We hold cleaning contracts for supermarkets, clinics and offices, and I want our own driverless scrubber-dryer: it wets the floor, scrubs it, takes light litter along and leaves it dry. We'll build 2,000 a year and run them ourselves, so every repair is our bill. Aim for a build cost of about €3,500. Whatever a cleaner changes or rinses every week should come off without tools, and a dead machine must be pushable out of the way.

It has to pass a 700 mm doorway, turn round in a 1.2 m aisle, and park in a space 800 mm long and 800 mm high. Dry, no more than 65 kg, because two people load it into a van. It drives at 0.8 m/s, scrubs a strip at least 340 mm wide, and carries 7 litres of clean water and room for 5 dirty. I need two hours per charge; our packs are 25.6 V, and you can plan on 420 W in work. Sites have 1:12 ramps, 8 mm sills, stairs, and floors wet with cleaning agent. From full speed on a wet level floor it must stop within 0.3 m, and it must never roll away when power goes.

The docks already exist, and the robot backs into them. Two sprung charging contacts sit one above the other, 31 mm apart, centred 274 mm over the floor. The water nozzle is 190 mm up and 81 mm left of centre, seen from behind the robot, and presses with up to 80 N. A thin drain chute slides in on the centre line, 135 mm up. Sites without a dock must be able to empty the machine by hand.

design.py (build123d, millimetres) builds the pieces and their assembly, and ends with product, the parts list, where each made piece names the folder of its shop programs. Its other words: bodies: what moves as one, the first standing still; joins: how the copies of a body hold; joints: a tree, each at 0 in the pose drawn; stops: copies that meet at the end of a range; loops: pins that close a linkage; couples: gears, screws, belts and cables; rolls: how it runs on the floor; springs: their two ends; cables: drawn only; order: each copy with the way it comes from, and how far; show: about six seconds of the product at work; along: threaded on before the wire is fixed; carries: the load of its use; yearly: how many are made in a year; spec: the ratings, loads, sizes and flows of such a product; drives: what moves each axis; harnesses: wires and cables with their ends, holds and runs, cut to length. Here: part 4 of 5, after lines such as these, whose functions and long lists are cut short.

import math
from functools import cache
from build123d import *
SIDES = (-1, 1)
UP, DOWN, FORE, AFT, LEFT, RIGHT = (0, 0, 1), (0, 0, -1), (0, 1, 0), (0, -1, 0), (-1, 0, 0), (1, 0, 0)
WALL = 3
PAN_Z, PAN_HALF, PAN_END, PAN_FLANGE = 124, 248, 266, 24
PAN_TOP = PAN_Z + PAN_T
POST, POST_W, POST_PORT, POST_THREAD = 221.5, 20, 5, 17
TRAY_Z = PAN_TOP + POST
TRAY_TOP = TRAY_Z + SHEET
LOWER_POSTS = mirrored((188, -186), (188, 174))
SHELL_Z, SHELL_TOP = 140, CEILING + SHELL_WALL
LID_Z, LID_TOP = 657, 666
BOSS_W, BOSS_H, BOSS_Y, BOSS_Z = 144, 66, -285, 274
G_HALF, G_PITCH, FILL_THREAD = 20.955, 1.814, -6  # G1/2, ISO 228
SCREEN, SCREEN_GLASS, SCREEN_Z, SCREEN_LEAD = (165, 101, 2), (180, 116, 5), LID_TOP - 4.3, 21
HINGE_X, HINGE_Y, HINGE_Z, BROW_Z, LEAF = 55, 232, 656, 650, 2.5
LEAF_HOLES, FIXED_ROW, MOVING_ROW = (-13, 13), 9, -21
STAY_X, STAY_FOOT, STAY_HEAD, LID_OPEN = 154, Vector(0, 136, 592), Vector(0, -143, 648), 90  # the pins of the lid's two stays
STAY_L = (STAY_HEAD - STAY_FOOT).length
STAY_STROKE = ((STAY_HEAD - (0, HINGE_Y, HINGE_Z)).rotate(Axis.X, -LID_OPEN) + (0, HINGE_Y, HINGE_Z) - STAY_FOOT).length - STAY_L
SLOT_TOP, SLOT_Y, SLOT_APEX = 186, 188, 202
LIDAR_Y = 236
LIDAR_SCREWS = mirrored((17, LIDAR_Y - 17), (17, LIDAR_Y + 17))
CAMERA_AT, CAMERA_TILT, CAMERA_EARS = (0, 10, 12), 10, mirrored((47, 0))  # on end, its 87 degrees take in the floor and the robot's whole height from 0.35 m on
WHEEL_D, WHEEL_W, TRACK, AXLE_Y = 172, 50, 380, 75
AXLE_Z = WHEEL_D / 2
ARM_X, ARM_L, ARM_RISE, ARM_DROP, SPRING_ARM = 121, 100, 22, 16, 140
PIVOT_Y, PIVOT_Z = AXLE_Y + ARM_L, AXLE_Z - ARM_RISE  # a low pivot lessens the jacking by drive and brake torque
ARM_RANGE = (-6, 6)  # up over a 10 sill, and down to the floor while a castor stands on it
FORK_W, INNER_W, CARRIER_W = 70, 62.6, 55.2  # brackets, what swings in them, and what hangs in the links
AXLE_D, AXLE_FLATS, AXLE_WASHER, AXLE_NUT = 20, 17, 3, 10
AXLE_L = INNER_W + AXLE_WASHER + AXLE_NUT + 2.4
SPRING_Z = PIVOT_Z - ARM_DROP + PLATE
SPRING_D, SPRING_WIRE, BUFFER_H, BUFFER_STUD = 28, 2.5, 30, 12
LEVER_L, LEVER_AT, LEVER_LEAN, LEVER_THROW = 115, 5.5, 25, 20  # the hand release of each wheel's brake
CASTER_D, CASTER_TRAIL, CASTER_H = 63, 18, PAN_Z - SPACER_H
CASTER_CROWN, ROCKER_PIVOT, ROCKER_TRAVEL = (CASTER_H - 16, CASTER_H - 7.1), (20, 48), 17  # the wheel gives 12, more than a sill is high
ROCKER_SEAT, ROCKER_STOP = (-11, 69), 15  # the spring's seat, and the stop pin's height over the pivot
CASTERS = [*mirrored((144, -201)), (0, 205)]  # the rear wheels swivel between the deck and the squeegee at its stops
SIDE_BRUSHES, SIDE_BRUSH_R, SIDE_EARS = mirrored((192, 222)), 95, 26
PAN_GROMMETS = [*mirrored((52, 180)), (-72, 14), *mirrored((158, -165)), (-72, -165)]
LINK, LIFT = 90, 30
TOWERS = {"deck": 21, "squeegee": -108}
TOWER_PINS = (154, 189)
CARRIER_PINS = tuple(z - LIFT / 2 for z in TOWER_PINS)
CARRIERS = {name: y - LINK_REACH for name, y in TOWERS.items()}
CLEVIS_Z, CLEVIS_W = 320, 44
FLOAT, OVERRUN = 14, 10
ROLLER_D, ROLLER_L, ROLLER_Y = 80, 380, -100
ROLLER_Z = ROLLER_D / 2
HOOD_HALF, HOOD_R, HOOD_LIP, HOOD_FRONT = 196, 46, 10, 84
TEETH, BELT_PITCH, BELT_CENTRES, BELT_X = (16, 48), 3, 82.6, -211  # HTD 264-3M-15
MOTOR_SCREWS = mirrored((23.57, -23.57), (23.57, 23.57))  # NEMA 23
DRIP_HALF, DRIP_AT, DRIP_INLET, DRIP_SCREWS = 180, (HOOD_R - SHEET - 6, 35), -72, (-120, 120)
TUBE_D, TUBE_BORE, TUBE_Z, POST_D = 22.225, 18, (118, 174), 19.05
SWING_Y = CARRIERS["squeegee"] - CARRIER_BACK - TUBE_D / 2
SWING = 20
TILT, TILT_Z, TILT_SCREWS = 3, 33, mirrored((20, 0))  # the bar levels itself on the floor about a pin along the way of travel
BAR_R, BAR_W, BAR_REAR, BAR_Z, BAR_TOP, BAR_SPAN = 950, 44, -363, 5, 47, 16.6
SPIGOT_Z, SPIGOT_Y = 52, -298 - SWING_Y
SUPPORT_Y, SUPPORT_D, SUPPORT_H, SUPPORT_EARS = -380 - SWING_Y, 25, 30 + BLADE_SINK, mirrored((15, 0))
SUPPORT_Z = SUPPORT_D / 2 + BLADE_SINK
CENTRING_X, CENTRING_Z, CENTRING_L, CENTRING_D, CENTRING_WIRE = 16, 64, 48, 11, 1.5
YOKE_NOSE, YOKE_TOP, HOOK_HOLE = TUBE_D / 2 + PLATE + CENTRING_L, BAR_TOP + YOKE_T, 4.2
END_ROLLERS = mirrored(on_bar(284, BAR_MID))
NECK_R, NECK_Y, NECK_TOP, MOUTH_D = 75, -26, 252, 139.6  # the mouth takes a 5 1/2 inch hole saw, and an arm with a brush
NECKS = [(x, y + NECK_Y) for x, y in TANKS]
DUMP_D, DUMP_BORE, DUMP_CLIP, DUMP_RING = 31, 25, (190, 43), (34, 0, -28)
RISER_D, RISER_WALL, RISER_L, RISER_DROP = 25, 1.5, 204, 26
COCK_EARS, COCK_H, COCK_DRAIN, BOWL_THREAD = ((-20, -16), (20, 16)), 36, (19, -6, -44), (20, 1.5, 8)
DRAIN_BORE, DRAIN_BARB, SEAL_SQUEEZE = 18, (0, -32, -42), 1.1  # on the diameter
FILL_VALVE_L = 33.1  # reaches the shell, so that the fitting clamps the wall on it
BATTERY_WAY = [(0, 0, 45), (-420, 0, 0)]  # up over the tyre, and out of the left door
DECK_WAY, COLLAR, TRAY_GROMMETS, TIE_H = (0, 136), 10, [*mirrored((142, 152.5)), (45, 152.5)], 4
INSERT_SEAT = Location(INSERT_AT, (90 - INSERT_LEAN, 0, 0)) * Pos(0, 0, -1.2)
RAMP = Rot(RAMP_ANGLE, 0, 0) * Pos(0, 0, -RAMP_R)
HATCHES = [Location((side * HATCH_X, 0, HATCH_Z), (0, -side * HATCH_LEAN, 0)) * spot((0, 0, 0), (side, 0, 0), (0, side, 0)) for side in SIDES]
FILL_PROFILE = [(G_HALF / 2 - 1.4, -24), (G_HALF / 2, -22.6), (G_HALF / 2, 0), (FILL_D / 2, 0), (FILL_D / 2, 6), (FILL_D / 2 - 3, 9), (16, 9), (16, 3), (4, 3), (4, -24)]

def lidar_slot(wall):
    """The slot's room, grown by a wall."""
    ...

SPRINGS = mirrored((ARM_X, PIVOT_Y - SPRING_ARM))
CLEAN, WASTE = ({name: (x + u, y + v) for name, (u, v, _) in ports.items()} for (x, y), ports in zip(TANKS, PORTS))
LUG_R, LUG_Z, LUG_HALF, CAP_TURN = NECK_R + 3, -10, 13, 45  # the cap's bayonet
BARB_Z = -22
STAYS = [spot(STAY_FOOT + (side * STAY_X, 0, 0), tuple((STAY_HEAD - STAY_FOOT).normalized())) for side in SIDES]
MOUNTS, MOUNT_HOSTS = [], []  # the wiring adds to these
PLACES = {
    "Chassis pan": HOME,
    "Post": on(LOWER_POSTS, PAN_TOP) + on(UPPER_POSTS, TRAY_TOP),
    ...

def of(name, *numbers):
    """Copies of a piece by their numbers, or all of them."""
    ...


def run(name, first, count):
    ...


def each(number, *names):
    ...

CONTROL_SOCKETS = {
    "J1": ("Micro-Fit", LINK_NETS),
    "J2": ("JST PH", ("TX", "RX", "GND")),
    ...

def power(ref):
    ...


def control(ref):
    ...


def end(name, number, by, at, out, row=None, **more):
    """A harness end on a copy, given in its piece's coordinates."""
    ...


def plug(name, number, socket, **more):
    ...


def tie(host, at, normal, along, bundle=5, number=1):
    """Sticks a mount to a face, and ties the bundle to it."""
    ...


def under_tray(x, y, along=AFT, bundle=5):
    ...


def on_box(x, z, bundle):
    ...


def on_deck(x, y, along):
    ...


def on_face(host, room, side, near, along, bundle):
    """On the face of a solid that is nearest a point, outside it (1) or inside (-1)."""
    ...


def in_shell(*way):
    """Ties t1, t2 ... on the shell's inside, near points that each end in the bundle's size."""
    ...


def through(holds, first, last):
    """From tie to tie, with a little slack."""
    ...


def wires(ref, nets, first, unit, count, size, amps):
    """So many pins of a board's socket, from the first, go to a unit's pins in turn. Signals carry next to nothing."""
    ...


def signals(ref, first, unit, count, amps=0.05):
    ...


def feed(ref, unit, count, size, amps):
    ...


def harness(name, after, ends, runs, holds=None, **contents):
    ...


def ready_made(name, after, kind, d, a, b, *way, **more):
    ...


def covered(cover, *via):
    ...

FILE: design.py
harness("CAN", "@board box", {"J3": control("J3"), "driver": plug("Wheel driver", 1, "driver bus")},
        [covered("twisted", "J3", 265, (36, 165, 455), (95, 172, 420), (112, 192, 345), "driver")], wires=signals("J3", 1, "driver", 3))
harness("Computer power", "Computer-1", {"J8": power("J8"), "pc": plug("Computer", 1, "computer supply", keyed="yellow housing")}, [["J8", 95, (-55, 172, 430), "pc"]], wires=feed("J8", "pc", 2, "AWG20", 2))
harness("Computer link", "Computer-1", {"J2": control("J2"), "pc": plug("Computer", 1, "computer link")}, [covered("twisted", "J2", 135, (-28, 172, 448), "pc")], wires=signals("J2", 1, "pc", 3))
ready_made("Lidar", "@tray", "USB cable", 3.5, plug("Computer", 1, "lidar port"), plug("Lidar", 1, "lidar"), 390, (85, 205, 440), (122, 236, 380), (100, 238, 280), (20, 236, 230), amps=0.4)

# ---- Drives
HUB_CORES = (("U", "yellow", 6.5), ("V", "green", 6.5), ("W", "blue", 6.5), ("BRAKE+", "red", 0.4), ("BRAKE-", "black", 0.4))
FEEDBACK_CORES = (("ENC+", "red", 0.1), ("ENC-", "black", 0.1), ("ENC_A", "white", 0.02), ("ENC_B", "grey", 0.02),
                  ("HALL_U", "yellow", 0.02), ("HALL_V", "green", 0.02), ("HALL_W", "blue", 0.02), ("SCREEN", "brown", 0))


def hub_lead(kind, d, to, cores, first):
    return {"kind": kind, "d": d, "from": "hub", "to": to, "cores": [(net, str(first + k), str(k + 1), *rest) for k, (net, *rest) in enumerate(cores)]}


for n, (hand, side) in enumerate(zip(("left", "right"), SIDES), 1):
    plugs = {to: plug("Wheel driver", 1, f"{hand} {to}", keyed="each reaches only its own side") for to in ("wheel", "feedback")}
    harness(f"{hand.title()} wheel", "@tray", {"hub": end("Hub motor stator", n, "lead", (0, 0, -AXLE_L), DOWN), **plugs},
            [["hub", 225, (side * 28, 105, 80), (side * 42, 158, 86), (side * 49, 180, PAN_Z), "t"], ["t", 130, "wheel"], ["t", 135, "feedback"]],
            {"t": on_face("Lidar hood", lidar_slot(WALL), 1, (side * 49, 190, 178), UP, 10)},
            cables=[hub_lead("5x0.75 robot cable", 7, "wheel", HUB_CORES, 1), hub_lead("8x0.14 screened robot cable", 5.2, "feedback", FEEDBACK_CORES, 6)])
harness("Brush", "@tray", {"J4": power("J4"), "motor": plug("Brush motor", 1, "brush motor")},
        [covered("braid", "J4", 125, (40, 152, TRAY_Z), (36, 135, 335), "t1", 130, (-20, 50, 333), "t2", 64, "t3", 210, (-88, -85, 310), (-125, -110, 260), "motor")],
        {"t1": under_tray(25, 95), "t2": under_tray(-60, 10, (-0.6, -0.8, 0)), "t3": under_tray(-74, -50)}, wires=feed("J4", "motor", 4, "AWG18", 5))
harness("Blower", "@tray", {"J5": power("J5"), "blower": plug("Blower", 1, "blower")},
        [covered("braid", "J5", 125, (50, 152, TRAY_Z), (52, 135, 335), "t1", 150, (46, 30, 325), (50, 12, 290), "t2", 115, (76, -4, 190), "blower")],
        {"t1": under_tray(52, 95, AFT, 7.5), "t2": tie("Blower", Vector(*WASTE["air"], 255) + Vector(-0.8, 0.6) * 43, (-0.8, 0.6, 0), DOWN, 7.5)}, wires=feed("J5", "blower", 4, "AWG16", 9))

# ---- Looms: down the board box, then aft under the tray and forward under the pan
for n, (hand, side, front) in enumerate(zip(("Left", "Right"), SIDES, ("J7", "J8")), 1):
    cliffs = {name: plug("Cliff sensor", n + 2 * k, "cliff") for k, name in enumerate(("cliff", "flank", "tail"))}
    ends = {front: control(front), "brush": plug("Side brush motor", n, "side motor"), "level": plug(("Level sensor", "Waste level sensor")[n - 1], 1, "level"), **cliffs}
    (x, y), (post_x, post_y) = TRAY_GROMMETS[n - 1], LOWER_POSTS[n - 1]
    holds = {"b1": on_box(x, 470, 6), "b2": on_box(x, 425, 8.5), "y": {"at": (x, y, 370), "along": DOWN}, "t1": under_tray(side * 158, 95),
             "down": tie("Post", (side * (LOWER_POSTS[3][0] - POST_W / 2), LOWER_POSTS[3][1], 300), (-side, 0, 0), DOWN, 6, n + 2),
             "hood": tie("Lidar hood", (side * 102, 206, SLOT_TOP + WALL), UP, (-side, -0.3, 0), 6), "pan": tie("Chassis pan", (side * 84, 212, PAN_Z), DOWN, (side * 0.8, 0.6, 0), 6),
             "corner": tie("Chassis pan", (side * 190, 192, PAN_Z), DOWN, (side, 0, 0), 3), "s1": under_tray(side * 191, -20, AFT, 4), "s2": under_tray(side * 191, -132, AFT, 4),
             **{name: tie("Post", (post_x, post_y + POST_W / 2, z), FORE, DOWN, 3, n) for name, z in (("p1", 295), ("p2", 175))}}
    runs = [[front, 90, "b2"], covered("braid", "b1", 46, "b2", 78, "y"), covered("braid", "y", 85, (x, y - 5, TRAY_Z), (side * 152, 125, 336), "t1"),
            covered("braid", "y", 85, (side * 145, y + 3, TRAY_Z), "down", 150, "hood", 165, (side * 66, 180, 175), (side * 58, 180, PAN_Z), (side * 64, 192, 106), "pan"),
            ["pan", 72, "brush"], ["pan", 85, (side * 138, 228, 114), "cliff"], ["pan", 115, (side * 130, 212, 118), "corner", 58, "flank"],
            ["t1", 135, "s1", 116, "s2"], ["s2", 75, "p1", 124, "p2", 115, (side * 160, -165, PAN_Z), (side * 172, -160, 108), "tail"]]
    lines = wires(front, CONTROL_SOCKETS, 1, "brush", 3, "AWG22", 0.3) + [line for k, name in enumerate(cliffs) for line in signals(front, 4 + 3 * k, name, 3)]
    if side < 0:
        ends |= {"J5": control("J5"), "pump": plug("Pump", 1, "pump"), "doser": plug("Dosing valve", 1, "doser"), "edge": end("Bumper", 1, "lead", (-118, 279.5, 49), AFT)}
        holds["t2"] = under_tray(-88, 24)
        runs += [["J5", 80, "b1"], ["t1", 75, "pump"], ["t1", 112, (-123, 60, 343), "t2"], ["t2", 185, (-70, -20, 290), "doser"], ["t2", 150, (-55, -50, 305), "level"], ["pan", 120, (-112, 232, 80), "edge"]]
        lines += signals("J5", 1, "pump", 2, 0.3) + signals("J5", 3, "doser", 2, 0.15) + signals("J5", 5, "level", 3) + signals(front, 13, "edge", 2)
    else:
        ends |= {"J4": control("J4"), "J6": control("J6"), "deck": plug("Lift actuator", 1, "actuator"), "squeegee": plug("Lift actuator", 2, "actuator"), "drain": plug("Drain valve", 1, "drain")}
        holds |= {"t3": under_tray(4, -108, RIGHT, 3), "t4": under_tray(5, 35, (-0.6, -0.8, 0)), "t5": under_tray(-34, -65, AFT, 4), "t6": under_tray(88, 60, LEFT)}
        runs += [["J4", 95, "b1"], ["J6", 70, "b1"], ["s2", 80, (180, -156, 312), "level"], ["t5", 70, "t3", 180, (28, -114, 290), (36, -125, 225), "drain"],
                 ["t1", 96, "t6", 95, (45, 58, 331), "t4"], ["t4", 92, "deck"], ["t4", 118, "t5"], ["t5", 112, (-26, -110, 308), "squeegee"]]
        lines += signals("J4", 1, "deck", 5, 0.4) + signals("J4", 6, "squeegee", 5, 0.4) + signals("J6", 1, "drain", 2, 0.15) + signals("J6", 3, "level", 3)
    harness(f"{hand} loom", "@tank 2", ends, runs, holds, wires=lines)

# ---- In the shell; their board ends are plugged through the service opening
LATER = {"after": "@shell"}
studs = {pole: end("Strip nut", n, "ring M4", (0, 0, 3.2), LEFT, UP) for pole, n in (("minus", 1), ("plus", 3))}
holds = in_shell((-145, -262, BOSS_Z, 5), (-245, -174, 358, 5), (-240, -70, 395, 5), (-236, 45, 418, 5), (-234, 165, 432, 5))
harness("Charge", "Strip nut-1", {"J2": power("J2") | LATER, **studs}, [["minus", 105, "t1"], ["plus", 105, "t1"], covered("braid", *through(holds, 1, 5), 190, (-150, 190, 432), "J2")], holds,
        wires=[["GND", "J2.1", "minus.1", "AWG16 silicone black", 10], ["DOCK+", "J2.2", "plus.1", "AWG16 silicone red", 10]])
holds = in_shell((35, -255, 495, 3), (-105, -255, 495, 4), (-236, -174, 497, 5), (-232, -70, 500, 5), (-232, 45, 505, 5), (-230, 160, 515, 5))
harness("Rear sensors", "Sonar-1", {"J9": control("J9") | LATER, "left": plug("Sonar", 1, "sensor"), "right": plug("Sonar", 2, "sensor"), "eye": plug("Dock sensor", 1, "sensor")},
        [["right", 135, *through(holds, 1, 3)], ["eye", 125, "t2"], ["left", 122, "t3"], covered("braid", *through(holds, 3, 6), 235, (-150, 185, 530), (-75, 160, 530), "J9")], holds,
        wires=signals("J9", 1, "left", 3) + signals("J9", 4, "right", 3) + signals("J9", 7, "eye", 3))
holds = in_shell((68, 265, 265, 3), (-68, 265, 265, 3), (-155, 255, 345, 4), (-160, 245, 485, 4))
harness("Front sonars", "Sonar-1", {"J10": control("J10") | LATER, "left": plug("Sonar", 3, "sensor"), "right": plug("Sonar", 4, "sensor")},
        [["right", 112, *through(holds, 1, 3)], ["left", 115, "t3"], covered("braid", *through(holds, 3, 4), 235, (-110, 205, 535), (-35, 165, 522), "J10")], holds,
        wires=signals("J10", 1, "left", 3) + signals("J10", 4, "right", 3))
holds = {f"t{k}": on_deck(12, y, FORE) for k, y in enumerate((-160, -40, 80), 1)}
harness("Light", "@band", {"J11": control("J11"), "lamp": {"board": "Light board-1", "ref": "J1"}},
        [covered("twisted", "lamp", 70, *through(holds, 1, 3), 150, (6, 122, 592), (2, 134, SHELL_TOP), (20, 148, 545), "J11")], holds, wires=signals("J11", 1, "lamp", 2, 0.2))
harness("Stop", "@lid", {"J7": power("J7"), "button": end("Stop button", 1, "solder", (0, 0, -38), DOWN, pitch=4)},
        [["button", 75, (8, 184, 618), (12, 170, 645), "lid"], covered("braid", "lid", 200, (-20, 176, 630), (-50, 203, 598), (-82, 176, 590), "deck", 225, (-16, 142, 592), (-5, 140, SHELL_TOP), (4, 150, 470), "J7")],
        {"lid": tie("Lid", (-5, 170, LID_TOP - WALL), DOWN, LEFT, 3.4), "deck": on_deck(-52, 150, RIGHT)}, wires=feed("J7", "button", 4, "AWG24", 0.06))


def usb(name, after, a, port, holds, *way, amps):
    harness(name, after, {"a": a, "b": plug("Computer", 1, port)}, [["a", *way, "b"]], holds, cables=[{"kind": "USB cable", "d": 3.5, "from": "a", "to": "b", "amps": amps}])


holds = {"pane": tie("Lid", (SCREEN_LEAD, 85, LID_TOP - 5.5), DOWN, FORE, 3.4), "lid": tie("Lid", (SCREEN_LEAD, 160, LID_TOP - WALL), DOWN, FORE, 3.4), "deck": on_deck(66, 150, LEFT)}
usb("Screen", "@lid", plug("Screen", 1, "screen"), "screen port", holds,
    30, "pane", 76, (SCREEN_LEAD, 118, 660), "lid", 225, (SCREEN_LEAD, 200, 635), (50, 222, 600), (96, 185, 590), "deck", 260, (22, 142, 596), (6, 140, SHELL_TOP), (8, 165, 490), amps=0.6)
holds = {f"t{k}": on_deck(-14, y, FORE) for k, y in enumerate((-130, -30, 66), 1)}
usb("Rear camera", "@window", end("Rear camera", 1, "lead", (0, 0, -18), DOWN), "rear port", holds, 115, *through(holds, 1, 3), 270, (-10, 116, 597), (-5, 132, SHELL_TOP), (-14, 165, 490), amps=0.2)

# ---- Front panel
harness("Main switch", "@lid", {"J6": power("J6"), "switch": end("Main switch", 1, "spade 4.8", (0, 0, -17.1), DOWN, pitch=7)}, [["J6", 175, (-100, 200, 450), "switch"]], wires=feed("J6", "switch", 2, "AWG20", 1.5))
ready_made("Camera", "@lid", "USB cable", 3.5, plug("Computer", 1, "camera port"), plug("Depth camera", 1, "camera"), 210, (40, 185, 500), amps=0.4)
harness("Stair sensors", "@lid", {"J13": control("J13"), "left": plug("Stair sensor", 1, "sensor", keyed="red sleeve"), "right": plug("Stair sensor", 2, "sensor", keyed="green sleeve")},
        [covered("twisted", "J13", 300, (0, 205, 548), (-80, 205, 500), "left"), covered("twisted", "J13", 210, (95, 190, 520), "right")], wires=signals("J13", 1, "left", 3) + signals("J13", 4, "right", 3))


# ---- Hoses
def barb(name, at, out):
    return end(name, 1, "fitting", at, out)


ready_made("Pump hose", "Strainer-1", "silicone hose 6x4", 6, barb("Tank cock", (0, 22, BARB_Z), FORE), barb("Pump", (-13, -54, BARB_Z), AFT), 54)
ready_made("Valve hose", "Strainer-1", "silicone hose 6x4", 6, barb("Pump", (0, -25, -53), DOWN), barb("Dosing valve", (-11, 0, 44), UP), 165, (-122, -56, 250), (-88, -46, 212))
ready_made("Drip hose", "Strainer-1", "silicone hose 6x4", 6, barb("Dosing valve", (0, 20, 24), FORE), barb("Drip barb", (0, 0, 9), UP), 135, (*PAN_GROMMETS[2], PAN_Z), (DRIP_INLET, 0, 84))
ready_made("Fill hose", "Strainer-1", "PVC hose 12x8", 12, barb("Fill valve", (0, 28, 9), FORE), barb("Fill elbow", (0, -26, -13), AFT), 142)
ready_made("Tank drain hose", "Strainer-1", "PVC hose 12x8", 12, barb("Tank cock", COCK_DRAIN, DOWN), {"by": "open", "at": (*PAN_GROMMETS[5], PAN_Z - 12), "out": UP}, 215)  # it ends over a floor drain
# A bought wire-wound stretch hose, 25 bore, whose soft cuffs push onto the squeegee's spigot and the recovery tank's inlet; only its line is drawn
SUCTION_HOSE = {"d": 28, "finish": "black rubber", "through": [["squeegee tilt", (0, SWING_Y + SPIGOT_Y, SPIGOT_Z), FORE], ["frame", (52, -232, 140), (0.35, 0.35, 0.87)],
                                                              ["frame", (*WASTE["inlet"], TRAY_TOP - RISER_DROP), UP]]}

# ======== What each piece is
STEEL, STAINLESS, BLACK, PALE_BLUE = "steel DC01", "stainless steel 304", "#17171a plastic", "#a6bbcb plastic"
HUB_MOTOR = "6.5 inch hub servo motor 24 V 160 W, 7 N m, 18 N m peak, IP65, with 4096 count encoder, Hall sensors, spring-applied brake 8 N m with hand release, and tyre"
CASTER = "spring-loaded swivel castor 63 with M10 stem, 60 kg, 250 N preload, 450 N at 12 mm of travel"
SUPPORT = "fixed castor 25"
ACTUATOR = "self-locking linear actuator 24 V 8 W, 200 N, 40 mm stroke, 10 mm/s, with limit switches and potentiometer, EMC suppressed"
BRUSH_MOTOR = "brushless motor 57 mm 24 V 125 W 2400 rpm 0.5 N m with Hall encoder and driver, IP65"
SIDE_MOTOR = "brushless gear motor 37 mm 24 V 6 W 120 rpm 0.3 N m with Hall encoder and driver, IP65, with ball catch in its shaft"
SHUT_OFF = "vacuum float shut-off with foam filter"
TANK_COCK = "three-way tank cock with strainer head, 16 stem, barbs 4 and 8"
HINGE = "butt hinge 40"
STAY = "telescopic friction lid stay with brackets, 285 to 448, holds 25 N, end stop 1000 N"


def made(folder, material, finish, **more):
    return {"folder": folder, "material": material, "finish": finish, **more}


def bought(name, grams, finish, **more):
    return {"bought": name, "grams": grams, "finish": finish, **more}


def a2(name):
    return {"bought": name, "material": STAINLESS, "finish": "stainless steel"}


def rubber(name, grams, **more):
    return bought(name, grams, "black rubber", material="rubber EPDM", **more)


def thread(d, pitch, start, end, male=False):
    return {"male": male, "d": d, "pitch": pitch, "from": start, "to": end}


def knob(length):
    return bought(f"knurled thumb screw M5x{length}, stainless", 14, "stainless steel", material=STAINLESS, threads=[thread(5, 0.8, (0, 0, 0), (0, 0, -length), True)])


PIECES = {
    "Chassis pan": made("chassis_pan", "structural steel S355", "black paint"),
    "Post": made("post", "aluminium 6063-T6", "aluminium"),
    "Post screw": a2("ISO7380 M6x16"),
    "Shell washer": a2("ISO7089 M6"),
    "Tank tray": made("tank_tray", "structural steel S355", "zinc steel"),
    "Tray stud": {"bought": "STUD M4x12"},
    "Tray nut": a2("ISO10511 M4"),
    "Press nut": {"bought": "CLINCH M5"},
    "Pan nut": {"bought": "CLINCH M4"},
    "Small press nut": {"bought": "CLINCH M3"},
    "Grommet": rubber("open grommet 26 x 20", 4),
    "Caster stem": bought(CASTER, 105, "zinc steel", threads=[thread(10, 1.5, (0, 0, CASTER_H + 3), (0, 0, PAN_TOP + 13), True)]),
    "Caster fork": bought(CASTER, 150, "black paint"),
    "Caster rocker": bought(CASTER, 85, "black paint"),
    "Caster spring": bought(CASTER, 20, "black paint"),
    "Caster wheel": bought(CASTER, 70, "#9a9ca0 plastic"),
    "Caster spacer": made("caster_spacer", "aluminium 6061-T6", "black anodised aluminium"),
    "Caster doubler": made("caster_doubler", "structural steel S355", "black paint"),
    "Caster nut": {"bought": "ISO7040 M10"},
    "Arm bracket": made("arm_bracket", STEEL, "black paint"),
    "Wheel arm": made("wheel_arm", "structural steel S355", "black paint"),
    "Hub motor stator": bought(HUB_MOTOR, 2350, "steel", threads=[thread(AXLE_D, 1.5, (0, 0, -INNER_W), (0, 0, -AXLE_L), True)]),
    "Hub motor rotor": bought(HUB_MOTOR, 900, "black paint"),
    "Tyre": bought(HUB_MOTOR, 550, "#2e2220 rubber"),
    "Brake lever": bought(HUB_MOTOR, 50, "zinc steel"),
    "Axle spacer": made("axle_spacer", STAINLESS, "stainless steel"),
    "Axle washer": {"bought": "ISO7089 M20"},
    "Axle nut": {"bought": "ISO4035 M20x1.5"},
    "Wheel spring": made("wheel_spring", "spring steel", "black paint"),
    "Buffer": rubber("rubber buffer 20 x 30 with M6 stud", 12, threads=[thread(6, 1, (0, 0, 0), (0, 0, -BUFFER_STUD), True)]),
    "Buffer nut": a2("ISO7040 M6"),
    "Pivot pin": made("pivot_pin", STAINLESS, "stainless steel"),
    "Hanger pin": made("hanger_pin", STAINLESS, "stainless steel"),
    "Pin clip": a2("DIN6799 7"),
    "Pivot bush": bought("plastic flange bush 8 x 10 x 6.5", 0.4, "dark grey plastic", material="acetal (POM)"),
    "Battery tray": made("battery_tray", STEEL, "zinc steel"),
    "Battery pad": made("battery_pad", "foam", "black foam"),
    "Battery": bought("LiFePO4 battery 25.6 V 35 Ah with BMS protection and thermistor", 8000, "#22406a plastic"),
    "Battery strap": made("battery_strap", STEEL, "zinc steel"),
    "Bracket screw": a2("ISO7380 M5x12"),
    "Lift tower": made("lift_tower", STAINLESS, "stainless steel"),
    "Lift link": made("lift_link", STAINLESS, "stainless steel"),
    "Frame screw": a2("ISO7380 M5x8"),
    "Actuator hanger": made("actuator_hanger", STEEL, "zinc steel"),
    "Lift actuator": bought(ACTUATOR, 300, "aluminium"),
    "Actuator rod": bought(ACTUATOR, 50, "aluminium"),
    "Deck hood": made("deck_hood", STAINLESS, "black paint"),
    "Deck mast": made("deck_mast", STAINLESS, "black paint"),
    "Drive plate": made("drive_plate", STAINLESS, "black paint"),
    "Deck arch": made("deck_arch", STAINLESS, "black paint"),
    "Roller door": made("roller_door", STAINLESS, "black paint"),
    "Bearing housing": made("bearing_housing", "aluminium 6061-T6", "black anodised aluminium"),
    "Bearing inner ring": a2("BEARING 6001"),
    "Bearing outer ring": a2("BEARING 6001"),
    "Lip seal": bought("shaft seal 16 x 24 x 4", 2, "black rubber", material="rubber NBR"),
    "Drive spindle": made("drive_spindle", "stainless steel 303", "stainless steel"),
    "Idler spindle": made("idler_spindle", "stainless steel 303", "stainless steel"),
    "Spindle clip": a2("DIN6799 9"),
    "Cross pin": a2("ISO2338 6x40"),
    "Stop pin": bought("hardened dowel pin ISO 8734 C1 8 x 45", 17.5, "stainless steel", material="stainless steel 420"),
    "Deck screw": a2("ISO7380 M4x8"),
    "Scrub roller": bought("nylon roller brush 80 x 380", 480, "#30343c plastic"),
    "Brush motor": bought(BRUSH_MOTOR, 950, "black paint", threads=[thread(4, 0.7, (*p, 0), (*p, -10)) for p in MOTOR_SCREWS]),
    "Brush motor rotor": bought(BRUSH_MOTOR, 300, "steel"),
    "Motor pulley": bought("timing pulley HTD 3M, 16 teeth, 8 D bore", 5, "aluminium"),
    "Roller pulley": bought("timing pulley HTD 3M, 48 teeth, 12 bore", 62, "aluminium", threads=[thread(5, 0.8, (21, 0, 0), (6, 0, 0))]),
    "Pulley set screw": a2("ISO4026 M5x12"),
    "Belt": rubber("toothed belt HTD 264-3M-15, 3 mm pitch", 10),
    "Belt cover": made("belt_cover", "ABS", BLACK),
    "Cover screw": a2("ISO7380 M3x6"),
    "Drip bar screw": a2("ISO7380 M4x8"),
    "Drip bar": made("drip_bar", "aluminium 6063-T6", "aluminium"),
    "Drip bar plug": a2("ISO4026 M6x6"),
    "Drip barb": bought("hose barb M4 for 4 mm bore", 2, "stainless steel", threads=[thread(4, 0.7, (0, 0, 0), (0, 0, -5.5), True)]),
    "Tray rail": made("tray_rail", STAINLESS, "black paint"),
    "Sweeping lip": made("sweeping_lip", "rubber EPDM", "black rubber"),
    "Lip strip": made("lip_strip", STAINLESS, "stainless steel"),
    "Lip screw": a2("ISO7380 M3x6"),
    "Debris tray": made("debris_tray", "PP", BLACK),
    "Weld nut": bought("weld nut DIN 929 M5", 1.7, "black paint", material=STAINLESS, threads=[thread(5, 0.8, (0, 0, 0), (0, 0, 4))]),
    "Deck thumb screw": knob(12),
    "Squeegee carrier": made("squeegee_carrier", STAINLESS, "black paint"),
    "Swing tube": made("swing_tube", STAINLESS, "black paint"),
    "Swing bush": bought("plastic flange bush 16 x 18 x 13", 1.2, "dark grey plastic", material="acetal (POM)"),
    "Swing post": made("swing_post", STAINLESS, "stainless steel"),
    "Yoke": made("yoke", STAINLESS, "black paint"),
    "Tilt clevis": made("tilt_clevis", STAINLESS, "stainless steel"),
    "Tilt pin": made("hanger_pin", STAINLESS, "stainless steel"),
    "Tilt screw": a2("ISO7380 M5x8"),
    "Centring spring": made("centring_spring", STAINLESS, "dark grey steel"),
    "Squeegee bar": made("squeegee_bar", "PA6-GF30", BLACK),
    "Blade core": made("blade_core", "PA6-GF30", BLACK),
    "Front blade": made("front_blade", "rubber NR", "black rubber"),
    "Rear blade": made("rear_blade", "rubber NR", "black rubber"),
    "Core insert": {"bought": "INSERT M5x10"},
    "Clamp plate": made("clamp_plate", STAINLESS, "stainless steel"),
    "Squeegee thumb screw": knob(16),
    "End roller": made("end_roller", "TPU", "#0f6585 plastic"),
    "Roller pin": made("roller_pin", "stainless steel 303", "stainless steel"),
    "Roller screw": {**a2("ISO7380 M4x12"), "finish": "blackened steel"},
    "Support fork": bought(SUPPORT, 14, "stainless steel"),
    "Support insert": {"bought": "INSERT M4x8"},
    "Support shim": a2("ISO7089 M4"),
    "Support screw": a2("ISO7380 M4x12"),
    "Support wheel": bought(SUPPORT, 7, BLACK),
    "Side brush motor": bought(SIDE_MOTOR, 220, "black paint"),
    "Side brush shaft": bought(SIDE_MOTOR, 15, "steel"),
    "Side brush": bought("push-on nylon side brush 190", 50, BLACK),
    "Unit screw": a2("ISO7380 M4x8"),
    "Cliff sensor": bought("infrared cliff sensor 5 V 0.1 W, potted, IP67", 8, BLACK),
    "Sensor screw": a2("ISO7380 M3x8"),
    "Tank": made("tank", "HDPE", "#e4e6e2 plastic"),
    "Recovery tank": made("recovery_tank", "HDPE", "#e4e6e2 plastic"),
    "Neck gasket": made("neck_gasket", "foam", "black foam"),
    "Tank cap": made("tank_cap", "PP", "#0f6585 plastic"),
    "Cap gasket": made("cap_gasket", "foam", "black foam"),
    "Riser seal": rubber("push-in tank seal for 25 pipe, flush in a wall of 6", 6),
    "Port seal": rubber("push-in tank seal for 16 pipe, flush in a wall of 6", 3),
    "Overflow pipe": made("overflow_pipe", "PVC", "grey plastic"),
    "Riser": made("riser", "PVC", "grey plastic"),
    "Level sensor": bought("two-point float level switch, stem 190", 37, "white plastic"),
    "Waste level sensor": bought("two-point float level switch, stem 153", 33, "white plastic"),
    "Float shut-off": bought(SHUT_OFF, 55, BLACK),
    "Float ball": bought(SHUT_OFF, 4, "white plastic", rattles=True),
    "Debris basket": made("debris_basket", "PP", "yellow plastic"),
    "Dump barb": bought("spin-weld hose barb 25", 8, "#e4e6e2 plastic", material="HDPE"),
    "Dump hose": rubber("wire-wound EPDM drain hose 25 bore x 500", 155, tube=DUMP_D),
    "Hose clamp": bought("worm-drive hose clamp DIN 3017 25-40", 18, "stainless steel", material=STAINLESS),
    "Hose clip": bought("stand-off pipe clip 32", 12, "grey plastic", material="PP"),
    "Hose plug": bought("expanding drain plug 25 with wing nut", 20, "yellow plastic"),
    "Tank cock": bought(TANK_COCK, 26, "white plastic", threads=[thread(*BOWL_THREAD[:2], (0, 0, -COCK_H), (0, 0, BOWL_THREAD[2] + 1 - COCK_H))]),
    "Cock lever": bought(TANK_COCK, 6, "yellow plastic"),
    "Strainer": bought("screw-in strainer bowl M20x1.5 with 80 mesh screen and seal", 15, "white plastic", threads=[thread(*BOWL_THREAD[:2], (0, 0, BOWL_THREAD[2]), (0, 0, 0), True)]),
    "Fill elbow": bought("reducing elbow 22 to 8 barb", 12, "grey plastic"),
    "Blower": bought("brushless bypass vacuum blower 24 V 220 W 15 kPa with driver, rubber mounts and silencer", 1450, "dark grey plastic"),
    "Pump": bought("diaphragm pump 24 V 6 W 0.5 L/min, EMC suppressed", 190, "white plastic"),
    "Dosing valve": bought("solenoid valve 24 V 3 W, normally closed", 90, "white plastic"),
    "Drain valve": bought("motor ball valve DN16 24 V 3 W, spring return", 260, "#22406a plastic"),
    "Dock bracket": made("dock_bracket", STAINLESS, "stainless steel"),
    "Drain spout": made("drain_spout", STAINLESS, "stainless steel"),
    "Drain hose": rubber("EPDM hose 18 bore x 150", 28, tube=DRAIN_BORE + 5),
    "Fill valve": bought("wall-plate elbow G1/2 with check valve", 70, "stainless steel", threads=[thread(G_HALF, G_PITCH, (0, 0, FILL_VALVE_L), (0, 0, 14))]),
    "Valve screw": a2("ISO7380 M4x12"),
    "Valve nut": a2("ISO10511 M4"),
    "Fill fitting": made("fill_fitting", "stainless steel 303", "stainless steel", threads=[thread(G_HALF, G_PITCH, (0, 0, FILL_PROFILE[0][1]), (0, 0, FILL_THREAD), True)]),
    "Fill seal": made("fill_seal", "rubber EPDM", "black rubber"),
    "Board box": made("board_box", "aluminium 5052-H32", "aluminium"),
    "Standoff": {"bought": "STANDOFF M3x10"},
    "Power board": made("power_board", "FR4", "green"),
    "Control board": made("control_board", "FR4", "green"),
    "Board screw": a2("ISO7380 M3x6"),
    "Computer screw": a2("ISO7380 M3x8"),
    "Computer": bought("fanless navigation computer with gyro, 12 V 15 W", 520, "black anodised aluminium"),
    "Wheel driver": bought("dual hub motor servo driver 24 V 2 x 15 A, 30 A peak, with two brake outputs, CAN", 430, "black anodised aluminium"),
    "Skirt": made("skirt", "PP", BLACK),
    "Skirt screw": a2("ISO7380 M4x8"),
    "Bumper": rubber("clip-on safety edge bumper switch, 8k2", 190),
    "Lidar hood": made("lidar_hood", "ABS", BLACK),
    "Lidar": bought("lidar scanner 905 nm, USB, 5 V 2 W", 110, BLACK, threads=[thread(3, 0.5, (x, y - LIDAR_Y, 0), (x, y - LIDAR_Y, -8)) for x, y in LIDAR_SCREWS]),
    "Main shell": made("main_shell", "ABS", PALE_BLUE),
    "Service door": made("service_door", "ABS", PALE_BLUE),
    "Door stud": bought("quarter-turn panel fastener with wing head", 1.8, PALE_BLUE, material="acetal (POM)"),
    "Sonar": bought("twin ultrasonic sensor 5 V 0.1 W with adhesive bezel", 22, "#252c36 plastic"),
    "Dock sensor": bought("infrared docking receiver 5 V with adhesive bezel", 6, BLACK),
    "Contact plate": made("contact_plate", "ABS V0", PALE_BLUE),
    "Charging strip": made("charging_strip", "brass C260", "#20242a nickel"),
    "Strip stud": {**a2("STUD M4x25"), "finish": "blackened steel"},
    "Strip nut": a2("ISO4032 M4"),
    "Drain cover": made("drain_cover", "ABS", PALE_BLUE),
    "Front panel": made("front_panel", "ABS", BLACK),
    "Screen": bought("7 inch capacitive touch screen for a cover pane, sealed, USB-C, 5 V 3 W", 260, "#0c1420 plastic"),
    "Depth camera": bought("depth camera 87 x 58 degrees, USB, 5 V 2 W", 75, "dark grey plastic", threads=[thread(3, 0.5, (x, 0, 0), (x, -8, 0)) for x, _ in CAMERA_EARS]),
    "Stair sensor": bought("time-of-flight cliff sensor 45 degrees, 1.2 m, 5 V 0.1 W, with adhesive bezel", 8, BLACK),
    "Main switch": {"bought": "SWITCH rocker"},
    "Band": made("band", "ABS", "#0c0e14 plastic"),
    "Light strip": made("light_strip", "PC", "#3f9bff plastic"),
    "Light board": made("light_board", "FR4", "white"),
    "Light screw": a2("TAPPING 2.9x9.5"),
    "Shoulder": made("shoulder", "ABS", PALE_BLUE),
    "Shoulder window": made("shoulder_window", "acrylic", "#181e26 plastic"),
    "Rear camera": bought("wide-angle infrared camera with USB lead, 5 V 1 W", 14, BLACK),
    "Shoulder screw": a2("TAPPING 4.2x16"),
    "Lid": made("lid", "PC-ABS", "#55555a plastic"),
    "Lid window": made("lid_window", "acrylic", "#87888c plastic"),
    "Hinge base": bought(HINGE, 18, "black paint"),
    "Hinge leaf": bought(HINGE, 18, "black paint"),
    "Stay foot": bought(STAY, 22, "aluminium", threads=[thread(5, 0.8, (x, 0, SHELL_TOP - STAY_FOOT.Z), (x, 0, SHELL_TOP - STAY_FOOT.Z + 8)) for x in LEAF_HOLES]),
    "Stay tube": bought(STAY, 45, "aluminium"),
    "Stay rod": bought(STAY, 40, "aluminium"),
    "Stay sleeve": rubber(STAY, 1),
    "Stay head": bought(STAY, 9, "aluminium"),
    "Stay foot screw": a2("ISO7380 M5x12"),
    "Stay head screw": a2("TAPPING 3.5x9.5"),
    "Stop button": bought("emergency stop button 22 mm, 2 NC, 24 V 3 A", 40, "#a01820 plastic", threads=[thread(22, 1, (0, 0, 0), (0, 0, -14), True)]),
    "Button nut": bought("knurled panel ring M22x1", 2, BLACK, threads=[thread(22, 1, (0, 0, 0), (0, 0, -5))]),
    "Hinge screw": a2("TAPPING 3.5x9.5"),
    "Trim screw": a2("TAPPING 3.5x9.5"),
    "Drain cover screw": a2("TAPPING 3.5x13"),
    "Tie mount": bought("self-adhesive cable tie mount 19 x 19", 0.6, "white plastic", material="ABS"),
}

# ======== Bodies and joints
BODIES, JOINTS, LOOPS, STOPS, DRIVES, COILS = {"frame": ["Chassis pan-1"]}, [], [], [], [], []


def hinge(name, parent, copies, at, axis, **more):
    """A body of these copies on a hinge of the same name."""
    BODIES[name] = copies
    JOINTS.append({"name": name, "type": "hinge", "on": parent, "moves": name, "at": at, "axis": axis, **more})


for n, (hand, side) in enumerate(zip(("left", "right"), SIDES), 1):
    arm, wheel, brush = f"{hand} suspension", f"{hand} wheel", f"{hand} side brush"
    hinge(arm, "frame", each(n, "Wheel arm", "Hub motor stator", "Axle spacer", "Axle washer", "Axle nut", "Buffer", "Buffer nut") + run("Pivot bush", 2 * n - 1, 2),
          (side * ARM_X, PIVOT_Y, PIVOT_Z), RIGHT, range=ARM_RANGE)
    STOPS += [{"joint": arm, "at": end, "between": [f"Wheel arm-{n}", f"Pivot pin-{2 * n}"]} for end in ARM_RANGE]
    COILS.append({"copy": f"Wheel spring-{n}", "from": [arm, (*SPRINGS[n - 1], SPRING_Z)], "to": ["frame", (*SPRINGS[n - 1], PAN_Z)]})
    hinge(wheel, arm, each(n, "Hub motor rotor", "Tyre"), (side * TRACK / 2, AXLE_Y, AXLE_Z), RIGHT)
    DRIVES.append({"joint": wheel, "by": each(n, "Hub motor stator", "Hub motor rotor"), "rated": 7, "peak": 18, "speed": 534, "brake": True})
    hinge(f"{hand} brake release", arm, of("Brake lever", n), tuple(PLACES["Brake lever"][n - 1].position), RIGHT, range=(0, LEVER_THROW), holds_by=each(n, "Hub motor stator", "Brake lever"))
    hinge(brush, "frame", each(n, "Side brush shaft", "Side brush"), (*SIDE_BRUSHES[n - 1], 46), UP)
    DRIVES.append({"joint": brush, "by": each(n, "Side brush motor", "Side brush shaft"), "rated": 0.3, "peak": 0.9, "speed": 720})

for n, (name, (x, y)) in enumerate(zip(("left caster", "right caster", "front caster"), CASTERS), 1):
    swivel, rocker = f"{name} swivel", f"{name} rocker"
    hinge(swivel, "frame", each(n, "Caster fork", "Caster spring"), (x, y, CASTER_H - 10), UP)
    hinge(rocker, swivel, of("Caster rocker", n), (x, y + ROCKER_PIVOT[0], ROCKER_PIVOT[1]), LEFT, range=(0, ROCKER_TRAVEL))
    STOPS += [{"joint": rocker, "at": end, "between": each(n, "Caster rocker", "Caster fork")} for end in (0, ROCKER_TRAVEL)]
    COILS.append({"copy": f"Caster spring-{n}", "from": [rocker, (x, y + ROCKER_SEAT[0], ROCKER_SEAT[1])], "to": [swivel, (x, y + ROCKER_SEAT[0], CASTER_CROWN[0])]})
    hinge(f"{name} wheel", rocker, of("Caster wheel", n), (x, y - CASTER_TRAIL, CASTER_D / 2), RIGHT)

CARRIED = {
    "deck": each(1, "Deck hood", "Deck mast", "Drive plate", "Deck arch", "Roller door", "Brush motor", "Belt", "Belt cover", "Drip bar", "Drip barb", "Tray rail", "Sweeping lip", "Lip strip", "Debris tray")
    + [copy for name in ("Bearing housing", "Bearing outer ring", "Lip seal", "Deck screw", "Cover screw", "Drip bar screw", "Lip screw", "Weld nut", "Drip bar plug", "Deck thumb screw") for copy in of(name)],
    "squeegee": each(1, "Squeegee carrier", "Swing tube") + of("Swing bush") + of("Centring spring"),
}
for n, (name, y) in enumerate(CARRIERS.items(), 1):
    for k, (link, z) in enumerate(zip(("lower", "upper"), TOWER_PINS), 2 * n - 1):
        hinge(f"{name} {link} link", "frame", of("Lift link", k) + run("Pivot bush", 2 * k + 3, 2) + run("Pivot bush", 2 * k + 11, 2), (0, TOWERS[name], z), RIGHT)
    hinge(f"{name} carrier", f"{name} lower link", CARRIED[name] + of("Pivot pin", 4 * n + 2, 4 * n + 4) + of("Pin clip", 4 * n + 2, 4 * n + 4), (0, y, CARRIER_PINS[0]), RIGHT)
    BODIES[f"{name} actuator"], slot = each(n, "Lift actuator", "Hanger pin") + of("Pin clip", 12 + n), each(n, "Hanger pin", "Actuator hanger")
    JOINTS.append({"name": f"{name} float", "type": "turn-slide", "on": "frame", "moves": f"{name} actuator", "at": (0, y, CLEVIS_Z), "axis": UP, "about": RIGHT, "range": (0, FLOAT),
                   "holds_by": "load"})  # weight seats the pin at the slot's lower end; only the floor pushes it up
    STOPS += [{"joint": f"{name} float.slide", "at": end, "between": slot} for end in (0, FLOAT)]
    BODIES[f"{name} rod"] = of("Actuator rod", n)
    JOINTS.append({"name": f"{name} lift", "type": "slide", "on": f"{name} actuator", "moves": f"{name} rod", "at": (0, y, CLEVIS_Z - 90), "axis": UP, "range": (-OVERRUN, LIFT)})
    LOOPS += [{"between": [f"{name} {end}", f"{name} carrier"], "at": (0, y, CARRIER_PINS[1]), "axis": RIGHT} for end in ("upper link", "rod")]
    DRIVES.append({"joint": f"{name} lift", "by": each(n, "Lift actuator", "Actuator rod"), "rated": 200, "peak": 300, "speed": 10})  # the deck hangs on it with 55 N, the squeegee with 22

hinge("scrub roller", "deck carrier", each(1, "Scrub roller", "Drive spindle", "Idler spindle", "Roller pulley", "Pulley set screw") + of("Bearing inner ring") + of("Spindle clip") + of("Cross pin"), (0, ROLLER_Y, ROLLER_Z), RIGHT)
hinge("brush motor rotor", "deck carrier", each(1, "Brush motor rotor", "Motor pulley"), (-HOOD_HALF, ROLLER_Y, ROLLER_Z + BELT_CENTRES), RIGHT)
DRIVES.append({"joint": "scrub roller", "by": each(1, "Brush motor", "Brush motor rotor"), "rated": 1.4, "peak": 3, "speed": 4800})
hinge("squeegee swing", "squeegee carrier", each(1, "Swing post", "Stop pin", "Tilt pin") + of("Pin clip", 15), (0, SWING_Y, sum(TUBE_Z) / 2), UP, range=(-SWING, SWING))
hinge("squeegee tilt", "squeegee swing", each(1, "Tilt clevis", "Yoke", "Squeegee bar", "Blade core", "Front blade", "Rear blade", "Support fork") + of("Pivot bush", 21, 22)
      + [copy for name in ("Tilt screw", "Core insert", "Clamp plate", "Squeegee thumb screw", "Roller pin", "Roller screw", "Support insert", "Support shim", "Support screw") for copy in of(name)],
      (0, SWING_Y, TILT_Z), FORE, range=(-TILT, TILT), after={"squeegee lift": LIFT}, holds_by="load")  # in work the floor sets it
STOPS += [{"joint": "squeegee tilt", "at": side * TILT, "between": ["Yoke-1", "Swing post-1"]} for side in SIDES]
STOPS += [{"joint": "squeegee swing", "at": side * SWING, "between": ["Stop pin-1", "Squeegee carrier-1"]} for side in SIDES]
for n, (hand, side) in enumerate(zip(("left", "right"), SIDES), 1):
    x, y = END_ROLLERS[n - 1]
    hinge(f"{hand} end roller", "squeegee tilt", of("End roller", n), (x, SWING_Y + y, BAR_TOP / 2), UP)
    hooks = [(side * CENTRING_X, SWING_Y + YOKE_NOSE - back, CENTRING_Z) for back in (0, CENTRING_L)]
    COILS.append({"copy": f"Centring spring-{n}", "from": ["squeegee tilt", hooks[0]], "to": ["squeegee carrier", hooks[1]]})
hinge("squeegee wheel", "squeegee tilt", of("Support wheel"), (0, SWING_Y + SUPPORT_Y, SUPPORT_Z), RIGHT)
hinge("tank cock", "frame", of("Cock lever"), tuple(PLACES["Cock lever"][0].position), LEFT, range=(0, 180), holds_by=each(1, "Tank cock", "Cock lever"))  # pump, shut, drain
hinge("lid", "frame", each(1, "Lid", "Lid window", "Screen", "Stop button", "Button nut") + of("Hinge leaf") + run("Hinge screw", 1, 4) + of("Stay head") + of("Stay head screw")
      + [copy for copy, host in zip(of("Tie mount"), MOUNT_HOSTS) if host == "Lid-1"], (-HINGE_X, HINGE_Y, HINGE_Z), LEFT, range=(0, LID_OPEN), holds_by=each(1, "Stay sleeve", "Stay tube"))
# The stays' friction holds 4 N m against the lid's 3; a push of 60 N on the open lid's edge pulls each with 170 N, and puts no moment on the hinges.
STOPS.append({"joint": "lid", "at": LID_OPEN, "between": each(1, "Stay rod", "Stay tube")})
for n, hand in enumerate(("left", "right"), 1):
    stay, rod, (foot, head) = f"{hand} stay", f"{hand} stay rod", (tuple(PLACES[name][n - 1].position) for name in ("Stay foot", "Stay head"))
    hinge(stay, "frame", of("Stay tube", n), foot, LEFT)
    BODIES[rod] = each(n, "Stay rod", "Stay sleeve")
    JOINTS.append({"name": rod, "type": "slide", "on": stay, "moves": rod, "at": tuple((STAYS[n - 1] * Pos(0, 0, STAY_L - 60)).position), "axis": tuple(Plane(STAYS[n - 1]).z_dir), "range": (0, STAY_STROKE)})
    LOOPS.append({"between": [rod, "lid"], "at": head, "axis": LEFT})


# ======== Joins
# Welds are TIG, made before coating. Glue is acrylic tape, but solvent cement on light strip and fill elbow, and retaining compound on the motor pulley.
# Thread lock goes on the axle nuts and on all screws in deck and frame; machine screws through plastic have a nylon patch;
# plugs, barb and fill fitting get thread sealant. None of these is drawn
def joined(copies, hosts, how):
    """The copies, shared out evenly among their hosts."""
    return [[copy, hosts[k * len(hosts) // len(copies)], how] for k, copy in enumerate(copies)]


PIPES, BOTH_TANKS = of("Overflow pipe") + of("Riser"), each(1, "Tank", "Recovery tank")
JOINS = [
    *joined(run("Press nut", 1, 8) + of("Pan nut") + run("Small press nut", 1, 12), of("Chassis pan"), "press"), *joined(run("Press nut", 9, 8), of("Arm bracket"), "press"),
    *joined(run("Press nut", 17, 4), of("Actuator hanger"), "press"), *joined(run("Press nut", 21, 2) + run("Small press nut", 13, 4) + of("Tray stud"), of("Tank tray"), "press"),
    *joined(of("Standoff"), of("Board box"), "press"), *joined(of("Strip stud"), of("Charging strip"), "press"),
    *joined(of("Pivot bush"), of("Wheel arm") + 2 * of("Lift link") + of("Tilt clevis"), "press"), *joined(of("Swing bush"), of("Swing tube"), "press"),
    *joined(each(1, "Deck mast", "Drive plate", "Deck arch", "Tray rail"), of("Deck hood"), "weld"), *joined(of("Weld nut"), of("Deck arch"), "weld"),
    ["Caster doubler-1", "Chassis pan-1", "weld"], ["Tray rail-1", "Drive plate-1", "weld"], ["Debris tray-1", "Tray rail-1", "snap"],
    *joined(each(1, "Swing tube", "Drain spout"), each(1, "Squeegee carrier", "Dock bracket"), "weld"),
    *joined(of("Bearing inner ring"), each(1, "Drive spindle", "Idler spindle"), "press"), *joined(of("Lip seal"), of("Bearing housing"), "press"),
    *joined(of("Cross pin") + of("Stop pin"), each(1, "Drive spindle", "Idler spindle", "Swing post"), "press"), ["Motor pulley-1", "Brush motor rotor-1", "glue"],
    *joined(each(1, "Drain valve", "Drain spout"), of("Drain hose"), "press"),
    *joined(of("Core insert"), of("Blade core"), "press"), *joined(of("Support insert"), of("Squeegee bar"), "press"),  # knurled, and set in hot
    *joined(of("Riser seal", 1, 2) + of("Port seal", 1, 2), of("Tank"), "press"), *joined(of("Riser seal", 3, 4, 5) + of("Port seal", 3), of("Recovery tank"), "press"),
    *joined(PIPES + of("Drain valve"), of("Riser seal"), "press"), *joined(of("Neck gasket"), BOTH_TANKS, "rests"),
    ["Dump barb-1", "Recovery tank-1", "weld"],  # spun in

    *joined(each(1, "Dump barb", "Hose plug"), of("Dump hose"), "press"), *joined(each(1, "Hose clamp", "Hose clip"), of("Dump hose"), "clamp"),
    *joined(each(1, "Tank cock", "Level sensor", "Waste level sensor"), of("Port seal"), "press"),
    ["Fill elbow-1", "Riser-1", "glue"], *joined(of("Cap gasket"), of("Tank cap"), "press"),
    ["Debris basket-1", "Riser-3", "rests"],
    ["Float shut-off-1", "Riser-2", "press"],  # it and the blower push on by hand; the O-rings in their sockets are not drawn
    *joined(of("Tank cap"), BOTH_TANKS, "snap"), *joined(of("Door stud"), of("Main shell"), "snap"),  # bayonets that click over a catch
    ["Main switch-1", "Front panel-1", "snap"], *joined(of("Side brush"), of("Side brush shaft"), "snap"), *joined(of("Stair sensor"), of("Front panel"), "glue"), ["Bumper-1", "Skirt-1", "clamp"],
    *joined(of("Sonar") + of("Dock sensor"), of("Main shell"), "glue"), *joined(of("Tie mount"), MOUNT_HOSTS, "glue"),
    *joined(each(1, "Light strip", "Shoulder window", "Lid window", "Screen", "Rear camera", "Fill seal", "Battery pad"),
            each(1, "Band", "Shoulder", "Lid", "Lid window", "Shoulder window", "Fill fitting", "Battery tray"), "glue"),
]


# ======== Order of assembly
def put(copies, way=None, travel=30, **more):
    step = {"put": [copies] if isinstance(copies, str) else copies, **more}
    return {**step, "from": way, "travel": travel} if way else step


def group(name, *steps):
    return {"group": name, "steps": list(steps)}


def mounts(host):
    """The tie mounts that are stuck to a piece."""
    return [put(f"Tie mount-{n}", tuple(Plane(at).z_dir), 12) for n, (at, on_it) in enumerate(zip(MOUNTS, MOUNT_HOSTS), 1) if on_it == host]


def pinned(*numbers, way=RIGHT):
    """Pivot pins, then their clips."""
    return [put(of("Pivot pin", *numbers), way, 80), put(of("Pin clip", *numbers), AFT, 14)]


def suspension(n):
    out, inboard = (LEFT, RIGHT)[n - 1], (RIGHT, LEFT)[n - 1]
    return [group(f"arm bracket {n}", put(f"Arm bracket-{n}"), put(run("Press nut", 4 * n + 5, 4), DOWN, 55)),
            group(f"wheel {n}", put(f"Wheel arm-{n}"), put(f"Pivot bush-{2 * n - 1}", LEFT), put(f"Pivot bush-{2 * n}", RIGHT), put(f"Buffer-{n}", UP, 55), put(f"Buffer nut-{n}", DOWN),
                  put(f"Axle spacer-{n}", UP, 50), put(f"@arm bracket {n}", UP, 70), *pinned(2 * n - 1, 2 * n, way=inboard), put(each(n, "Hub motor stator", "Hub motor rotor", "Tyre", "Brake lever"), out, 90),
                  put(f"Axle washer-{n}", inboard), put(f"Axle nut-{n}", inboard), put(f"Wheel spring-{n}", UP, 110)),
            put(f"@wheel {n}", DOWN, 200)]


def link(k):
    return group(f"link {k}", put(f"Lift link-{k}"), put(of("Pivot bush", 2 * k + 3, 2 * k + 12), path=[(-10, 0, 0), (0, 0, -40)]), put(of("Pivot bush", 2 * k + 4, 2 * k + 11), path=[(10, 0, 0), (0, 0, -40)]))


def lift(n):
    return [put(f"Lift tower-{n}", UP, 80), put(run("Frame screw", 4 * n - 3, 4), UP, 90), link(2 * n - 1), link(2 * n),
            put(f"@link {2 * n - 1}", UP, 90), *pinned(4 * n + 1, 4 * n + 2), put(f"@link {2 * n}", UP, 60),
            group(f"actuator {n}", put(f"Actuator hanger-{n}"), put(run("Press nut", 2 * n + 15, 2), DOWN), put(each(n, "Lift actuator", "Actuator rod"), DOWN),
                  put(f"Hanger pin-{n}", RIGHT, 45), put(f"Pin clip-{12 + n}", AFT, 35)),
            put(f"@actuator {n}", UP, 200), *pinned(4 * n + 3, 4 * n + 4)]


def cartridge(n, spindle_copy):
    out = (LEFT, RIGHT)[n - 1]
    return group(f"spindle {n}", put(spindle_copy), put(f"Cross pin-{n}", FORE, 40), put(f"Lip seal-{n}", out, 50), put(f"Bearing housing-{n}", out, 50),
                 *[put(each(k, "Bearing inner ring", "Bearing outer ring"), out, 50) for k in (2 * n - 1, 2 * n)], put(f"Spindle clip-{n}", (FORE, AFT)[n - 1], 45))


def tank(n, seals, sensor, *fittings):
    return group(f"tank {n}", put(BOTH_TANKS[n - 1]), put(seals, DOWN), put(PIPES[2 * n - 2:2 * n] + of(sensor), DOWN, 220), *fittings, put(f"Neck gasket-{n}", UP, 50),
                 group(f"cap {n}", put(f"Tank cap-{n}"), put(f"Cap gasket-{n}", DOWN)), put(f"@cap {n}", UP, turn={"at": (*NECKS[n - 1], TRAY_TOP + NECK_TOP), "axis": UP, "angle": CAP_TURN}))


def service_door(n):
    out = tuple(Plane(HATCHES[n - 1]).z_dir)
    return [put(f"Service door-{n}", out), *[put(f"Door stud-{k}", out, turn={"at": tuple(PLACES["Door stud"][k - 1].position), "axis": out, "angle": 90}) for k in (2 * n - 1, 2 * n)]]


ORDER = [
    put("Chassis pan-1"), put("Caster doubler-1", DOWN), put(run("Press nut", 1, 8) + run("Pan nut", 5, 10) + of("Buffer", 3, 4), DOWN, 40),
    put(run("Pan nut", 1, 4) + run("Small press nut", 1, 12) + of("Buffer nut", 3, 4) + run("Grommet", 1, 6), UP), *mounts("Chassis pan-1"),
    put(of("Caster spacer"), DOWN), *[put(each(n, "Caster stem", "Caster fork", "Caster rocker", "Caster spring", "Caster wheel"), DOWN, 150) for n in (1, 2, 3)], put(of("Caster nut"), UP),
    *suspension(1), *suspension(2), put("Battery tray-1", UP, 60), put(run("Bracket screw", 1, 6), UP, 60),
    *[put(each(n, "Side brush motor", "Side brush shaft"), DOWN, 130) for n in (1, 2)], put(of("Cliff sensor"), DOWN, 130), put(run("Unit screw", 1, 4) + run("Sensor screw", 1, 12), DOWN, 130),
    cartridge(1, "Drive spindle-1"), cartridge(2, "Idler spindle-1"),
    group("brush motor", put(each(1, "Brush motor", "Brush motor rotor")), put("Motor pulley-1", LEFT)),
    group("door", put("Roller door-1"), put("@spindle 2", LEFT), put(run("Deck screw", 4, 3), RIGHT)),
    group("arch", put("Deck arch-1"), put(of("Weld nut"), LEFT)),
    group("deck", put("Deck hood-1"), put("Tray rail-1", DOWN, 45), put("Drive plate-1", LEFT), put("@arch", RIGHT), put("Deck mast-1", UP, 80),
          group("drip bar", put("Drip bar-1"), put("Drip bar plug-1", LEFT), put("Drip bar plug-2", RIGHT)), put("@drip bar", path=[(0, -15, 0), (0, 0, -85)]), put(of("Drip bar screw") + of("Drip barb"), FORE, 45),
          put("@spindle 1", path=[(30, 0, 0), (0, 0, -70)]), put(run("Deck screw", 1, 3), LEFT, 40), put("@brush motor", path=[(30, 0, 0), (0, 0, 100)]), put(run("Deck screw", 7, 4), LEFT, 40),
          put("Roller pulley-1", LEFT), put("Pulley set screw-1", AFT, 50), put("Belt-1", LEFT), put("Belt cover-1", LEFT), put(of("Cover screw"), LEFT, 40),
          *[put(copy, path=[(0, -4, 0), (0, -25, -35)]) for copy in each(1, "Sweeping lip", "Lip strip")], put(of("Lip screw"), tuple(-Plane(RAMP).z_dir), 40)),
    put("@deck", DOWN, 190),
    group("yoke", put("Tilt clevis-1"), put("Pivot bush-21", AFT), put("Pivot bush-22", FORE), put("Swing post-1", UP), put("Tilt pin-1", AFT, 60), put("Pin clip-15", LEFT, 35), put("Yoke-1", UP, 160), put(of("Tilt screw"), DOWN, 40)),
    group("carrier", put("Squeegee carrier-1"), put("Swing tube-1", AFT), put("Swing bush-1", DOWN, 80), put("Swing bush-2", UP), put("@yoke", DOWN, 140), put("Stop pin-1", RIGHT, 60), put(of("Centring spring"), UP, 130)),
    put("@carrier", DOWN, 190),
    *lift(1), *lift(2),
    put("Dosing valve-1", UP, 230), put(of("Unit screw", 5, 6), UP, 230),
    put("Battery pad-1", UP, 230),
    group("skirt", put("Skirt-1"), put("Bumper-1", DOWN, 40)), put("@skirt", UP, 320), put(of("Skirt screw"), UP, 240),
    group("dock", put("Dock bracket-1"), put("Drain spout-1", RIGHT), put("Fill valve-1", AFT, 60), put(of("Valve screw"), AFT, 70), put(of("Valve nut"), FORE)), put("@dock", UP, 230), put(of("Unit screw", 7, 8), UP, 230),
    group("lidar", put("Lidar hood-1"), *mounts("Lidar hood-1"), put("Lidar-1", DOWN, 50), put(run("Sensor screw", 13, 4), UP)), put("@lidar", UP, 210), put(of("Trim screw", 1, 2), UP, 220),
    put(run("Post", 1, 4), UP, 230), put(run("Post screw", 1, 4), DOWN, 150), *[step for post in run("Post", 1, 4) for step in mounts(post)],
    group("board box", put("Board box-1"), put(of("Standoff"), AFT), *mounts("Board box-1"), put(each(1, "Power board", "Control board"), FORE), put(of("Board screw"), FORE, 40)),
    group("tray", put("Tank tray-1"), put(of("Tray stud"), UP, 45), put(of("Press nut", 21, 22) + run("Small press nut", 13, 4), DOWN), put(run("Grommet", 7, 3), UP), *mounts("Tank tray-1"), put(run("Post", 5, 4), UP), put(run("Post screw", 9, 4), DOWN),
          put(each(1, "Blower", "Pump", "Drain valve", "Wheel driver", "Hose clip"), DOWN), put(each(1, "Tank cock", "Cock lever"), DOWN), put(of("Tray nut"), DOWN, 220), *mounts("Blower-1"),
          put("@board box", UP, 230), put(of("Frame screw", 13, 14), UP, 240), put("Computer-1", UP, 230), put(of("Computer screw"), UP, 240)),
    put("@tray", UP, 220), put(run("Post screw", 5, 4) + run("Frame screw", 9, 4), UP, 250),
    put("Drain hose-1", in_place="threaded"), tank(1, of("Riser seal", 1, 2) + of("Port seal", 1, 2), "Level sensor"),
    tank(2, of("Riser seal", 3, 4, 5) + of("Port seal", 3) + of("Dump barb"), "Waste level sensor",
         put(each(1, "Float shut-off", "Float ball"), UP, 150), put("Debris basket-1", UP, 100)),
    put("@tank 1", UP, 470), put("@tank 2", UP, 310), put(each(1, "Strainer", "Fill elbow"), path=[(0, 0, -48), (0, -200, 0)]),
    put("Hose clamp-1", path=[(0, 0, -30), (120, 0, 0)]), put("Dump hose-1", in_place="threaded"), put("Hose plug-1", UP, 90),
    *[group(f"strip {n}", put(f"Charging strip-{n}"), put(run("Strip stud", 2 * n - 1, 2), AFT)) for n in (1, 2)],
    group("shell", put("Main shell-1"), *mounts("Main shell-1"), put("Contact plate-1", AFT), put("@strip 1", AFT), put("@strip 2", AFT), put(run("Strip nut", 1, 4), FORE), put(of("Strip nut", 5, 6), FORE), put("Drain cover-1", AFT), put(of("Drain cover screw"), FORE),
          put(of("Sonar", 3, 4), FORE, 40), put(of("Sonar", 1, 2) + of("Dock sensor"), AFT, 65)),
    put("@shell", UP, 500), put(of("Shell washer"), UP, 60), put(run("Post screw", 13, 4), UP, 70), put("Fill fitting-1", AFT, 60), put("Fill seal-1", AFT, 50),
    group("battery", put("Battery-1"), put("Battery strap-1", UP, 170)), put("@battery", path=BATTERY_WAY),
    *[put(f"Bracket screw-{n}", path=[(0, 0, 70), (side * 140, 0, 0)]) for n, side in zip((7, 8), SIDES)], *service_door(1), *service_door(2),
    group("band", put("Band-1"), put("Light strip-1", path=[(0, 20, 0), (0, 0, 60)]), put("Light board-1", path=[(0, 10, 0), (0, 0, 60)]), put(of("Light screw"), FORE)), put("@band", UP, 60),
    put("Shoulder-1", UP, 70), put(of("Shoulder screw"), UP, 100), group("window", put("Rear camera-1"), put("Shoulder window-1", UP)), put("@window", tuple(Plane(INSERT_SEAT).z_dir), 100),
